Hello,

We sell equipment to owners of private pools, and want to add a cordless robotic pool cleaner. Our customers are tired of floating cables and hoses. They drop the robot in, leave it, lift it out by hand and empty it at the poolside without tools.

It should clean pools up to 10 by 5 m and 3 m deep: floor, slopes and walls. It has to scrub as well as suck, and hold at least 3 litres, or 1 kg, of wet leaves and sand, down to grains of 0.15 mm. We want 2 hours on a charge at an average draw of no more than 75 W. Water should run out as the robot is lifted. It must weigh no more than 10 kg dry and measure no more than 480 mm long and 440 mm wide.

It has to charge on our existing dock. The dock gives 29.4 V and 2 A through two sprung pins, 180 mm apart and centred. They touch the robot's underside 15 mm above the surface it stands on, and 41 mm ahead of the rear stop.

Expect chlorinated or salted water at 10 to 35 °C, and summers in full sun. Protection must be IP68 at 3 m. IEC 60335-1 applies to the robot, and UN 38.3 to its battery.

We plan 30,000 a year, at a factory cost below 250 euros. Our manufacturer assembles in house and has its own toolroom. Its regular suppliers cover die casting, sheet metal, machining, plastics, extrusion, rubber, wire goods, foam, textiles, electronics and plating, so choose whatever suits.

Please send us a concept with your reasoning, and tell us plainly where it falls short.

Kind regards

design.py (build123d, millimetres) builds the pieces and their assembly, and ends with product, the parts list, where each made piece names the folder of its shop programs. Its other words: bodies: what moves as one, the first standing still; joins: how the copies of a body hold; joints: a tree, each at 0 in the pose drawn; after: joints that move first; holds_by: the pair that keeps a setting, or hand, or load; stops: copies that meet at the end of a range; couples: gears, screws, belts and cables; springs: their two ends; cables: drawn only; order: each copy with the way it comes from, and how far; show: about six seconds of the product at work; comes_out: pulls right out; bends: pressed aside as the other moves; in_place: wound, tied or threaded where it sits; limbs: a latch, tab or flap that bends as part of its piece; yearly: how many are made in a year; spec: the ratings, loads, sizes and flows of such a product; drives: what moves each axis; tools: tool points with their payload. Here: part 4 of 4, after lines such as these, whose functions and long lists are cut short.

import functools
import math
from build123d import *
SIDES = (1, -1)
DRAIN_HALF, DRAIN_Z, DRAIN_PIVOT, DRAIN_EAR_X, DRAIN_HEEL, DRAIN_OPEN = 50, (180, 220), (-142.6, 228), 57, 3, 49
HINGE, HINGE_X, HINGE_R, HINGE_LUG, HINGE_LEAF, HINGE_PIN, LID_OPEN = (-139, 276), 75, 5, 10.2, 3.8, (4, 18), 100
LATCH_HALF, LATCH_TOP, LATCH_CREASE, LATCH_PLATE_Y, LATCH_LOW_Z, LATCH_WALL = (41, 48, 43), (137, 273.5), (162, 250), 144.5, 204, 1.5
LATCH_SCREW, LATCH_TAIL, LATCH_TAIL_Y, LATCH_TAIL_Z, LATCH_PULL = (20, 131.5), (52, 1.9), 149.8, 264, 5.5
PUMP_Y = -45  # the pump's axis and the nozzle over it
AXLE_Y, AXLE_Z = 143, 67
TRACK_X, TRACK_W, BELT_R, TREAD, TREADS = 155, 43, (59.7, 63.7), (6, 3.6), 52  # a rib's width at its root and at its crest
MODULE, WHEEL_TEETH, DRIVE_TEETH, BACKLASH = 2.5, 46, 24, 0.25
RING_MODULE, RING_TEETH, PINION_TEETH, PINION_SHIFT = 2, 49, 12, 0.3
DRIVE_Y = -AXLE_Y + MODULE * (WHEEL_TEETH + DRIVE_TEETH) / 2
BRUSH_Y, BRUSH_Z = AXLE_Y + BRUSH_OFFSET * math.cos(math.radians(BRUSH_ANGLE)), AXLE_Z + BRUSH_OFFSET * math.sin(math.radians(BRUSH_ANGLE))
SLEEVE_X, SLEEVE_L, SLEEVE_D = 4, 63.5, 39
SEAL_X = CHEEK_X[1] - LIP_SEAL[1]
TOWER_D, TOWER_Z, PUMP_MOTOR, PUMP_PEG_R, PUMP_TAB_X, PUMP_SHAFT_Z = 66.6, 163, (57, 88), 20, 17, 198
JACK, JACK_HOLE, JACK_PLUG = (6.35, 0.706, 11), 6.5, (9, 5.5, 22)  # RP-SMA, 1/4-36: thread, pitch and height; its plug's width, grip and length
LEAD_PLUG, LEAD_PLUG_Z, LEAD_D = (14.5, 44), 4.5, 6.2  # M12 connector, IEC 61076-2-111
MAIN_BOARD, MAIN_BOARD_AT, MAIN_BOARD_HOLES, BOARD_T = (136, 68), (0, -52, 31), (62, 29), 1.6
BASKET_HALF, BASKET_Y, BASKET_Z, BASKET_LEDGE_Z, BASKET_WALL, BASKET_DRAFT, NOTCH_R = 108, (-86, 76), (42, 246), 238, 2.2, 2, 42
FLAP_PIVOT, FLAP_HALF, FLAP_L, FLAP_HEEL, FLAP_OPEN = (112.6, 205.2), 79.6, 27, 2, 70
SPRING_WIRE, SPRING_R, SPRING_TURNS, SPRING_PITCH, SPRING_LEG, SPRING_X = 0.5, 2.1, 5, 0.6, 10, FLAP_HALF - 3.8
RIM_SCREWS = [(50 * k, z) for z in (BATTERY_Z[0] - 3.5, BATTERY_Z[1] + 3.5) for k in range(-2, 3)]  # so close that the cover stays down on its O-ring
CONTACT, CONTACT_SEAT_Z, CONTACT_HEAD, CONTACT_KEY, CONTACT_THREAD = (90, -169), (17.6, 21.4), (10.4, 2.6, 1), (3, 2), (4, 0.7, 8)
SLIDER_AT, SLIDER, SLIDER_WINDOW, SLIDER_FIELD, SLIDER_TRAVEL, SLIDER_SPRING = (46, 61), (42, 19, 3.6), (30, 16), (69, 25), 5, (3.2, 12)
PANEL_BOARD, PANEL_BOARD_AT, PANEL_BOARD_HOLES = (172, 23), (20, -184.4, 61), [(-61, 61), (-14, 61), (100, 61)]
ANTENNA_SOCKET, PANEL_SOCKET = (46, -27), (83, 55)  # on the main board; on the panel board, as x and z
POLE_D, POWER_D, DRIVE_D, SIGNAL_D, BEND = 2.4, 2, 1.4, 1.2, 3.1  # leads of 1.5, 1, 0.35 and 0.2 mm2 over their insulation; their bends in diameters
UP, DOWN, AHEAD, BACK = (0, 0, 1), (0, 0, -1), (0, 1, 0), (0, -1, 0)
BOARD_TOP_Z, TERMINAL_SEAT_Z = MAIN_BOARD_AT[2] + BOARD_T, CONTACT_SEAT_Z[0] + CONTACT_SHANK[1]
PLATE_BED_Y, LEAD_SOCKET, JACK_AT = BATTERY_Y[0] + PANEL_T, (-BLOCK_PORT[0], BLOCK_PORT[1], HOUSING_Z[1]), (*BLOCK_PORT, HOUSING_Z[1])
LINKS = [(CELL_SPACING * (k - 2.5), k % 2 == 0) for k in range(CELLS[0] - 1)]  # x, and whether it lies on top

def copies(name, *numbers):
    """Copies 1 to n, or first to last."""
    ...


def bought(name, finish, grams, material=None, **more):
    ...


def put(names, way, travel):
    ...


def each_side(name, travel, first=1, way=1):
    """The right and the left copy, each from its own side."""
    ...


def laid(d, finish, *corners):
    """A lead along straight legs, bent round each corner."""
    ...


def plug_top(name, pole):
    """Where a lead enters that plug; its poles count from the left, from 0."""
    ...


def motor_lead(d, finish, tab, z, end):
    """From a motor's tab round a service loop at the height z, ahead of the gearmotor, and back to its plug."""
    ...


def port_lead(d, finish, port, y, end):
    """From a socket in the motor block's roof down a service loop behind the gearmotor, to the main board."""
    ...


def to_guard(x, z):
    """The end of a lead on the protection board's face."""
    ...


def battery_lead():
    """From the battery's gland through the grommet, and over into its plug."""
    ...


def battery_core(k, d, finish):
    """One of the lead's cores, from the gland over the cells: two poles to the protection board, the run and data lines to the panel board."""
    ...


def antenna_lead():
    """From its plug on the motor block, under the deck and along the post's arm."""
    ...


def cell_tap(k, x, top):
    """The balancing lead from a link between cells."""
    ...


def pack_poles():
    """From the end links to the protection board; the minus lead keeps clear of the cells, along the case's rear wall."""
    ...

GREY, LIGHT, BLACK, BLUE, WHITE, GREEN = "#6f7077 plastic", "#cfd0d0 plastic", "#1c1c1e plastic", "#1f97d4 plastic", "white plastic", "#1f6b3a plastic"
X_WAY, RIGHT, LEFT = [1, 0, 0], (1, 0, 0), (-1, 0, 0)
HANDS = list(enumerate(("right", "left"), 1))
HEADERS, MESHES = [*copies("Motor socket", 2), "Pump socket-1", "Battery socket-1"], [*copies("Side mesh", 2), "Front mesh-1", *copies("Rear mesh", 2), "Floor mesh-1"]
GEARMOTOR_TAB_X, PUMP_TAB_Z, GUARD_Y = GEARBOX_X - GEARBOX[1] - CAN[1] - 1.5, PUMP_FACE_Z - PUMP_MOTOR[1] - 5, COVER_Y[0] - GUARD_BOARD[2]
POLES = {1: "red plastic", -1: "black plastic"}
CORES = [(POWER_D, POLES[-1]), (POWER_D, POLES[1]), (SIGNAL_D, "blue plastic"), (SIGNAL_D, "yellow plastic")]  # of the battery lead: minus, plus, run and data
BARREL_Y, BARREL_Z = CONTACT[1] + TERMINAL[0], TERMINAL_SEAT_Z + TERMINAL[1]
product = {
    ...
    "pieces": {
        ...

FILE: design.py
        "Antenna jack": bought("RP-SMA bulkhead jack, IP68 mated or not, with O-ring and a 1.13 pigtail to U.FL", "stainless steel", 5, "stainless steel 316", threads=[{"male": True, "d": JACK[0], "pitch": JACK[1], "from": [0, 0, 0], "to": [0, 0, JACK[2]]}]),
        "Jack nut": bought("thin nut 1/4-36", "stainless steel", 0.4, "stainless steel 316", threads=[{"male": False, "d": JACK[0], "pitch": JACK[1], "from": [0, 0, 0], "to": [0, 0, 2]}]),
        "Vent": bought("pressure relief vent M12x1.5, IP68, ePTFE membrane that bursts outward at 0.5 bar", BLACK, 2, "PA6", threads=[{"male": True, "d": 12, "pitch": 1.5, "from": [0, 0, 0], "to": [0, 0, -8]}]),
        "Desiccant bag": bought("silica gel bag 10 g", WHITE, 10, "fabric"),
        "Motor socket": bought("JST VH header, 2 poles, 10 A", WHITE, 0.6, "PA6"), "Motor plug": bought("JST VH plug, 2 poles, 10 A", WHITE, 0.6, "PA6"),
        "Pump socket": bought("JST VH header, 3 poles, 10 A", WHITE, 0.9, "PA6"), "Pump plug": bought("JST VH plug, 3 poles, 10 A", WHITE, 0.9, "PA6"),
        "Battery socket": bought("JST VH header, 4 poles, 10 A", WHITE, 1.2, "PA6"), "Battery plug": bought("JST VH plug, 4 poles, 10 A", WHITE, 1.2, "PA6"),
        "Lead socket": bought("M12 panel connector, T-coded, 4 poles, 12 A, IP68, with O-ring and leads", BLACK, 12, "PBT-GF30",
                              threads=[{"male": True, "d": 12, "pitch": 1.5, "from": [0, 0, 0], "to": [0, 0, -8]}, {"male": True, "d": 12, "pitch": 1, "from": [0, 0, LEAD_PLUG_Z], "to": [0, 0, LEAD_PLUG_Z + 9]}]),
        "Lead plug": bought("M12 cable connector, T-coded, 4 poles, 12 A, IP68, moulded on its lead", BLACK, 12, "TPU", threads=[{"male": False, "d": 12, "pitch": 1, "from": [0, 0, 0], "to": [0, 0, 9]}]),
        "Grommet": bought("slit grommet EPDM, 6.2 in a 16 hole", "black rubber", 1.5, "rubber EPDM"), "Ring terminal": bought("crimp ring terminal M4, tinned copper", "nickel", 0.6, "copper"),
        "Drain valve": bought("umbrella valve 17 mm, silicone, for a 3 mm hole in a 3.5 mm seat", "black rubber", 0.4, "silicone"),
        "Gland": {"bought": "GLAND M12", "finish": BLACK},
        "Gland nut": bought("gland lock nut M12x1.5, polyamide", BLACK, 0.5, "PA6", threads=[{"male": False, "d": 12, "pitch": 1.5, "from": [0, 0, 0], "to": [0, 0, 4]}]),
        "Magnet": bought("samarium-cobalt disc magnet 5 x 2", "dark grey plastic", 0.33), "Hinge pin": bought(f"coiled spring pin ISO 8751 {HINGE_PIN[0]} x {HINGE_PIN[1]}, light duty", "stainless steel", 0.5, "stainless steel 316"),
        # the M4 screws come with a locking patch on the thread
        **{name: {"bought": size, "finish": "stainless steel", "material": "stainless steel 316"} for size, names in {
            "ISO10511 M4": ["Contact nut"], "ISO2338 3x16": ["Drive pin"], "TAPPING 2.9x16": ["Rim screw"], "ISO7045 M4x10": ["Shaft screw"], "TAPPING 2.9x8": ["Board screw", "Latch screw"], "TAPPING 4x12": ["Block screw", "Short screw"],
            "TAPPING 4x16": ["Wheel screw", "Side screw", "Body screw", "Handle screw", "Tube screw", "Cover screw", "Battery screw", "Motor screw"], "TAPPING 4x20": ["Foot screw"], "TAPPING 4x25": ["Pinion screw"]}.items() for name in names},
    },
    "bodies": {
        "frame": ["Chassis-1"],
        **{f"{hand} rear wheel": [f"Wheel-{k}", f"Wheel cover-{k}"] for k, hand in HANDS},
        **{f"{hand} front wheel": [f"Wheel-{k + 2}", f"Wheel cover-{k + 2}"] for k, hand in HANDS},
        **{f"{hand} gear": [f"Drive gear-{k}", f"Gearmotor shaft-{k}", f"Drive pin-{k}", f"Shaft screw-{k}", f"Shaft inner ring-{k}"] for k, hand in HANDS},
        **{f"{hand} brush": [f"Roller-{k}", *copies("Brush sleeve", 2 * k - 1, 2 * k), f"Pinion-{k}", f"Pinion screw-{k}", f"Outer ring-{k}"] for k, hand in HANDS},
        "impeller": ["Impeller-1", "Pump shaft-1", "Shaft screw-3"],
        "lid": ["Lid-1", "Nozzle-1", "Latch-1", *copies("Latch screw", 2), *copies("Hinge pin", 2)],
        "basket": ["Basket-1", "Basket handle-1", "Basket seal-1", *MESHES, "Flap spring-1"],
        "inlet flap": ["Inlet flap-1"], "drain flap": ["Drain flap-1"], "slider": ["Slider-1", "Magnet-1"],
    },
    "joins": [
        ["Grille-1", "Body-1", "snap"], ["Nozzle-1", "Lid-1", "snap"], ["Post cap-1", "Post foot-1", "weld"], ["Antenna-1", "Post foot-1", "glue"],
        *[[pin, "Lid-1", "press"] for pin in copies("Hinge pin", 2)], *[[f"Drive pin-{k}", f"Gearmotor shaft-{k}", "press"] for k in (1, 2)], *[[name, "Chassis-1", "snap"] for name in ("Grommet-1", *copies("Drain valve", 2))],
        *[[f"Wheel cover-{k}", f"Wheel-{k}", "snap"] for k in (1, 2, 3, 4)],
        *[[f"Brush sleeve-{k}", f"Roller-{(k + 1) // 2}", "snap"] for k in (1, 2, 3, 4)],
        *[join for k in (1, 2) for join in ([f"Outer ring-{k}", f"Roller-{k}", "press"], [f"Inner ring-{k}", "Centre support-1", "press"], [f"Brush bearing-{k}", "Chassis-1", "press"])],
        *[[name, "Motor housing-1", "press"] for name in (*copies("Lip seal", 4), *copies("Shaft outer ring", 2))], ["Pump cushion-1", "Pump motor-1", "glue"], ["Duct seal-1", "Inlet duct-1", "press"],
        *[join for k in (1, 2) for join in ([f"Shaft inner ring-{k}", f"Gearmotor shaft-{k}", "press"], [f"Gearmotor-{k}", f"Gearbox strap-{k}", "clamp"])],
        *[join for name in HEADERS for join in ([name, "Main board-1", "solder"], [name.replace("socket", "plug"), name, "press"])],  # the plugs latch
        ["Desiccant bag-1", "Motor base-1", "rests"], ["Basket handle-1", "Basket-1", "weld"], ["Basket seal-1", "Basket-1", "press"],  # the bag is taped down
        *[["Basket-1", name, "overmould"] for name in MESHES],
        *[[name, holder, "glue"] for name in copies("Cell", 14) for holder in copies("Cell holder", 2)],  # a bead of silicone
        *[[f"Cell link-{k + 1}", name, "weld"] for k in range(len(LINKS)) for name in copies("Cell", 2 * k + 1, 2 * k + 4)],
        *[[link, name, "weld"] for link, first in (("End link-1", 13), ("End link-2", 1)) for name in copies("Cell", first, first + 1)],
        ["Protection board-1", "Battery cover-1", "glue"], ["Panel plate-1", "Battery case-1", "weld"], ["Magnet-1", "Slider-1", "press"],  # the board on foam tape; the magnet is shut in by the case
        *[[name, "Battery case-1", "weld"] for name in (*copies("Lamp lens", 3), "Battery lens-1")],
    ],
    "joints": [
        *[joint for side, hand in zip(SIDES, ("right", "left")) for joint in (
            {"name": f"{hand} track", "type": "hinge", "on": "frame", "moves": f"{hand} rear wheel", "at": [side * TRACK_X, -AXLE_Y, AXLE_Z], "axis": list(LEFT)},
            {"name": f"{hand} gear", "type": "hinge", "on": "frame", "moves": f"{hand} gear", "at": [side * SEAL_X, DRIVE_Y, AXLE_Z], "axis": list(LEFT)},
            {"name": f"{hand} front wheel", "type": "hinge", "on": "frame", "moves": f"{hand} front wheel", "at": [side * TRACK_X, AXLE_Y, AXLE_Z], "axis": list(LEFT)},
            {"name": f"{hand} brush", "type": "hinge", "on": "frame", "moves": f"{hand} brush", "at": [side * SLEEVE_L, BRUSH_Y, BRUSH_Z], "axis": list(LEFT)})],
        {"name": "impeller", "type": "hinge", "on": "frame", "moves": "impeller", "at": [0, PUMP_Y, TOWER_Z], "axis": list(UP)},
        {"name": "lid", "type": "hinge", "on": "frame", "moves": "lid", "at": [0, *HINGE], "axis": X_WAY, "range": [0, LID_OPEN], "after": {"latch": LATCH_PULL}, "holds_by": "hand"},  # open, it leans on its stops
        {"name": "basket", "type": "slide", "on": "frame", "moves": "basket", "at": [0, 0, BASKET_LEDGE_Z], "axis": list(UP), "range": [0, 240], "after": {"latch": LATCH_PULL, "lid": LID_OPEN}, "comes_out": True, "holds_by": "hand"},
        {"name": "inlet flap", "type": "hinge", "on": "basket", "moves": "inlet flap", "at": [0, *FLAP_PIVOT], "axis": list(LEFT), "range": [0, FLAP_OPEN], "holds_by": "load"},
        {"name": "drain flap", "type": "hinge", "on": "frame", "moves": "drain flap", "at": [0, *DRAIN_PIVOT], "axis": list(LEFT), "range": [0, DRAIN_OPEN], "holds_by": "load"},
        {"name": "slider", "type": "slide", "on": "frame", "moves": "slider", "at": [SLIDER_AT[0], PLATE_BED_Y, SLIDER_AT[1]], "axis": X_WAY, "range": [-SLIDER_TRAVEL, SLIDER_TRAVEL]},
    ],
    "limbs": [{"name": "latch", "of": "Latch-1", "box": [[-50, LATCH_TOP[0] - 0.1, 200], [50, 165, 276]], "at": [0, LATCH_TOP[0] - 0.1, LATCH_TAIL_Z - 1], "axis": X_WAY, "range": [0, LATCH_PULL]}],
    "stops": [{"joint": "lid", "at": LID_OPEN, "between": ["Lid-1", "Body-1"]}, {"joint": "inlet flap", "at": FLAP_OPEN, "between": ["Inlet flap-1", "Basket handle-1"]},
              {"joint": "drain flap", "at": DRAIN_OPEN, "between": ["Drain flap-1", "Grille-1"]}, *[{"joint": "slider", "at": side * SLIDER_TRAVEL, "between": ["Slider-1", "Battery case-1"]} for side in SIDES]],
    "bends": [["Basket seal-1", "Lid-1"], ["Duct seal-1", "Basket-1"]],
    "couples": [couple for k, hand in HANDS for couple in (
        {"follows": f"{hand} gear", "drive": f"{hand} track", "ratio": -WHEEL_TEETH / DRIVE_TEETH, "between": [f"Drive gear-{k}", f"Wheel-{k}"]},
        {"follows": f"{hand} front wheel", "drive": f"{hand} track", "between": [f"Wheel-{k + 2}", f"Wheel-{k}"], "belt": f"Track-{k}"},
        {"follows": f"{hand} brush", "drive": f"{hand} front wheel", "ratio": RING_TEETH / PINION_TEETH, "between": [f"Pinion-{k}", f"Wheel-{k + 2}"]})],
    "springs": [*[{"copy": f"Slider spring-{k}", "from": ["slider", [SLIDER_AT[0] + side * SLIDER[0] / 2, PLATE_BED_Y + 1.95, SLIDER_AT[1]]],
                   "to": ["frame", [SLIDER_AT[0] + side * (SLIDER[0] / 2 + SLIDER_SPRING[1]), PLATE_BED_Y + 1.95, SLIDER_AT[1]]]} for k, side in enumerate(SIDES, 1)],
                {"copy": "Flap spring-1", "from": ["inlet flap", [SPRING_X, FLAP_PIVOT[0] - SPRING_LEG, FLAP_PIVOT[1] - SPRING_R]], "to": ["basket", [SPRING_X + SPRING_PITCH * (SPRING_TURNS + 0.25), FLAP_PIVOT[0] + SPRING_R, FLAP_PIVOT[1] + SPRING_LEG]]}],
    "drives": [*[{"joint": f"{hand} track", "by": [f"Gearmotor-{k}", f"Gearmotor shaft-{k}"], "rated": 2.3, "peak": 5, "speed": 170} for k, hand in HANDS],
               {"joint": "impeller", "by": ["Pump motor-1", "Pump shaft-1"], "rated": 0.17, "peak": 0.5, "speed": 16800}],
    "tools": [{"on": "Basket-1", "at": [0, 35, 100], "payload_kg": 1}],  # wet debris
    # Rails: 25.4 V from the 7S2P pack through the protection board (10 A, fuse, thermistor), the battery lead, and the main board's 8 A fuse and main switch, 3.2 A in use;
    #   3.3 V, 0.5 A from the main board's step-down converter; 3.3 V, 30 mA from the panel board's regulator; 29.4 V, 2 A from the dock by the two contacts, which the blocking diode keeps dead in water.
    # On and off: two micropower Hall switches on the panel board read the slider. One sets a latch, which closes the main switch over the lead's run line; the other clears it, and so cuts
    #   all drives without software, as the panel's controller does after a clean. Switched off, the robot draws about 0.06 mA.
    # Pump motor: a pulsed switch with soft start and flywheel diode on the main board, by the pump lead; the controller slows it on the floor whenever the average draw passes 75 W. Gearmotors: one DRV8870 bridge each, limited to 1.15 A (5 N m at the wheel), by their own leads.
    # Sensors: each motor has a shunt and an amplifier (pump 0.4 V an ampere, tracks 2), which tell a stall, or air in the pump; the inertial sensor lies on the main board.
    # No brakes, encoders or fans: gear drag holds the robot. The antenna plugs into a sealed jack on the motor block, whose pigtail goes to the controller module.
    # The service loops let the motor base lie beside its housing, and the battery's cover beside its case, while their leads are plugged.
    # The leads to the panel board end in a JST PH plug, and the pigtail in a U.FL plug, which aren't drawn
    "cables": [
        battery_lead(), *[battery_core(k, *core) for k, core in enumerate(CORES)], antenna_lead(), *pack_poles(), *[cell_tap(k, x, top) for k, (x, top) in enumerate(LINKS, 1)],
        *[port_lead(*core, LEAD_SOCKET, LEAD_SOCKET[1] + dy, plug_top("battery", k)) for k, (core, dy) in enumerate(zip(CORES, (2.4, -1.4, 0.5, -3.2)))],
        port_lead(1.13, "grey plastic", JACK_AT, JACK_AT[1], (MAIN_BOARD_AT[0] + ANTENNA_SOCKET[0], MAIN_BOARD_AT[1] + ANTENNA_SOCKET[1], BOARD_TOP_Z)),
        *[motor_lead(DRIVE_D, finish, (side * GEARMOTOR_TAB_X, DRIVE_Y + 13 * pole, AXLE_Z - 1.4), 55.5 + pole, plug_top(hand, (1 - side * pole) / 2))
          for side, hand in zip(SIDES, ("right", "left")) for pole, finish in POLES.items()],
        *[motor_lead(POWER_D, finish, (-pole * PUMP_TAB_X, PUMP_Y, PUMP_TAB_Z), 60, plug_top("pump", 1 - pole)) for pole, finish in POLES.items()],
        laid(1.6, POLES[1], (CONTACT[0], BARREL_Y, BARREL_Z), (CONTACT[0], BARREL_Y, 34), (CONTACT[0], -180, 34), (101, -180, 34), (101, -180, 86), (101, -169.5, 86), (101, -169.5, 42), to_guard(101, 42)),
        laid(1.6, POLES[-1], (-CONTACT[0], BARREL_Y, BARREL_Z), (-CONTACT[0], BARREL_Y, 36), (-CONTACT[0], -181, 36), (-CONTACT[0], -181, 48), (88, -181, 48), to_guard(88, 48)),
        *[laid(SIGNAL_D, finish, (x, PANEL_BOARD_AT[1], PANEL_SOCKET[1]), (x, -177, PANEL_SOCKET[1]), (x, -177, 87), (x + 4, -169, 87), (x + 4, -169, 52), to_guard(x + 4, 52))
          for x, finish in ((PANEL_SOCKET[0] - 2 - pole, finish) for pole, finish in POLES.items())],
    ],
    "order": [
        {"group": "motors", "steps": [
            {"put": ["Motor housing-1"]}, *[put([f"Shaft outer ring-{k}", f"Shaft inner ring-{k}"], (side, 0, 0), 20) for k, side in enumerate(SIDES, 1)], put("Lip seal-3", UP, 20), put("Lip seal-4", UP, 15),
            put("Lead socket-1", UP, 20), put("Gland nut-1", DOWN, 70), put("Antenna jack-1", DOWN, 80), put("Jack nut-1", UP, 20),
            # a tubular anvil in the empty seal seat backs each inner ring as the shaft goes in; the seal follows over a sleeve that covers flat and cross hole
            *[{"put": [f"Gearmotor-{k}", f"Gearmotor shaft-{k}"], "path": [[-side * 44, 0, 0], [0, 0, -70]]} for k, side in enumerate(SIDES, 1)], *each_side("Lip seal", 25),
            put(copies("Gearbox strap", 2), DOWN, 60), put(copies("Motor screw", 4), DOWN, 70), put(["Pump motor-1", "Pump shaft-1"], DOWN, 180), put("Pump cushion-1", DOWN, 60), put("Pump ring-1", DOWN, 60), put(copies("Motor screw", 5, 7), DOWN, 60)]},
        # the base lies beside the housing, and takes the plugs of the motors' and sockets' leads last
        {"group": "base", "steps": [{"put": ["Motor base-1"]}, put("Desiccant bag-1", UP, 50), {"group": "controller", "steps": [{"put": ["Main board-1"]}, put(HEADERS, UP, 15)]},
                                    put("@controller", UP, 50), put(copies("Board screw", 4), UP, 20), put("Motor O-ring-1", UP, 50), put([name.replace("socket", "plug") for name in HEADERS], UP, 15)]},
        {"group": "motor block", "steps": [
            {"put": ["@motors"]}, put("@base", DOWN, 50), put(copies("Block screw", 12), UP, 70), put("Impeller-1", UP, 30), put("Shaft screw-3", UP, 50),
            put("Outlet tube-1", UP, 110), put(copies("Tube screw", 2), UP, 30)]},

        {"group": "pack", "steps": [{"put": copies("Cell holder", 1)}, put(copies("Cell", 14), UP, 20), put("Cell holder-2", UP, 25),
                                    put(["Cell link-1", "Cell link-3", "Cell link-5", "End link-1"], UP, 10), put(["Cell link-2", "Cell link-4", "Cell link-6", "End link-2"], DOWN, 10)]},
        {"group": "cover", "steps": [{"put": ["Battery cover-1"]}, put(copies("Gland gasket", 2), AHEAD, 15), put(["Gland-1", "Vent-1"], AHEAD, 40), put(copies("Gland nut", 2, 3), BACK, 15),
                                     put("Protection board-1", BACK, 15), put("@pack", BACK, 40), put("Battery O-ring-1", BACK, 30)]},
        {"group": "knob", "steps": [{"put": ["Slider-1"]}, put("Magnet-1", AHEAD, 10)]},
        {"group": "battery block", "steps": [
            {"put": ["Battery case-1"]}, put([*copies("Lamp lens", 3), "Battery lens-1"], BACK, 10), put("@knob", BACK, 15), put(copies("Slider spring", 2), BACK, 15), put("Panel plate-1", BACK, 15),
            put(copies("Contact nut", 2), AHEAD, 20), put(copies("Ring terminal", 2), AHEAD, 20), put(copies("Contact O-ring", 2), DOWN, 10), put(copies("Charge contact", 2), DOWN, 20),
            put("Panel board-1", AHEAD, 40), put(copies("Board screw", 5, 7), AHEAD, 40), put("@cover", AHEAD, 40), put(copies("Cover screw", 4), AHEAD, 30), put(copies("Rim screw", len(RIM_SCREWS)), AHEAD, 30)]},
        *[{"group": f"{hand} roller", "steps": [{"put": [f"Roller-{k}"]}, put([f"Outer ring-{k}", f"Inner ring-{k}"], LEFT if k == 1 else RIGHT, 15)]} for k, hand in HANDS],
        {"group": "brushes", "steps": [{"put": ["Centre support-1"]}, put("@right roller", RIGHT, 20), put("@left roller", LEFT, 20)]},
        {"group": "shell", "steps": [{"put": ["Body-1"]}, put("Drain flap-1", BACK, 90), put("Grille-1", BACK, 70), put("Handle-1", UP, 130), put(copies("Handle screw", 2), DOWN, 90), put(copies("Float", 2), DOWN, 120)]},
        {"group": "filter", "steps": [
            {"put": MESHES}, put("Basket-1", DOWN, 210),  # the frame is moulded over its meshes
            {"group": "valve", "steps": [{"put": ["Inlet flap-1"]}, {"put": ["Flap spring-1"], "in_place": "wound"}]}, put("@valve", UP, 60), put("Basket handle-1", UP, 50), put("Basket seal-1", UP, 20)]},
        {"group": "top", "steps": [{"put": ["Lid-1"]}, put("Nozzle-1", UP, 30), put("Latch-1", AHEAD, 60), put(copies("Latch screw", 2), DOWN, 40)]},
        {"group": "post", "steps": [{"put": ["Post foot-1"]}, put("Antenna-1", UP, 30), put("Post cap-1", UP, 25)]},
        {"put": ["Chassis-1"]}, put(copies("Drain valve", 2), DOWN, 12), put("@battery block", BACK, 90), *each_side("Battery screw", 45), *each_side("Battery screw", 45, 3), put("Grommet-1", AHEAD, 15),
        put("@motor block", UP, 130), put(copies("Foot screw", 4), UP, 110), put("Lead plug-1", UP, 45), put(copies("Drive pin", 2), UP, 20),
        put("Inlet duct-1", UP, 120), put(copies("Short screw", 2), UP, 110), put("Duct seal-1", UP, 20), *each_side("Drive gear", 40), *each_side("Shaft screw", 30),
        *each_side("Brush bearing", 30), put("@brushes", AHEAD, 100), put(copies("Short screw", 3, 4), UP, 50), *each_side("Pinion", 50), *each_side("Pinion screw", 60),
        *[step for first in (1, 3) for name, travel in (("Wheel", 50), ("Bush", 50), ("Wheel screw", 30)) for step in each_side(name, travel, first)],
        *each_side("Track", 50), *each_side("Wheel cover", 25), *each_side("Wheel cover", 25, 3), *each_side("Side plate", 45), *each_side("Side screw", 50),
        put("@post", UP, 40), put("Short screw-5", UP, 30), put("Antenna plug-1", UP, 30), put("Deck-1", UP, 210), put("@shell", UP, 220), put(copies("Body screw", 4), UP, 150),
        put("@filter", UP, 240), put("@top", UP, 90), *each_side("Hinge pin", 30), *[{"put": [name], "in_place": "wound"} for name in copies("Brush sleeve", 4)],
    ],
    "show": [{"move": {"slider": SLIDER_TRAVEL}, "seconds": 0.3}, {"move": {"slider": 0}, "seconds": 0.2},
             {"move": {"right track": 270, "left track": 270, "impeller": 1620, "inlet flap": 60}, "seconds": 1.6, "steady": True},
             {"move": {"right track": 440, "left track": 100, "impeller": 2640}, "seconds": 1, "steady": True},
             {"move": {"inlet flap": 0, "drain flap": 40}, "seconds": 0.3}, {"move": {"drain flap": 0, "latch": LATCH_PULL}, "seconds": 0.3},
             {"move": {"lid": LID_OPEN}, "seconds": 1.1}, {"move": {"basket": 220}, "seconds": 1.2}],
    "spec": {"size": [400, 430, None], "grams": 9000, "volts": 25.4, "watts": 75, "ip": 68, "run_hours": 2,
             "flows": [{"of": "water", "bar": 0.05, "in": [0, 98, 20], "out": [0, PUMP_Y - 10, 310], "open": {"inlet flap": FLAP_OPEN}, "shut": {"inlet flap": 0}, "bore": 8}]},
}
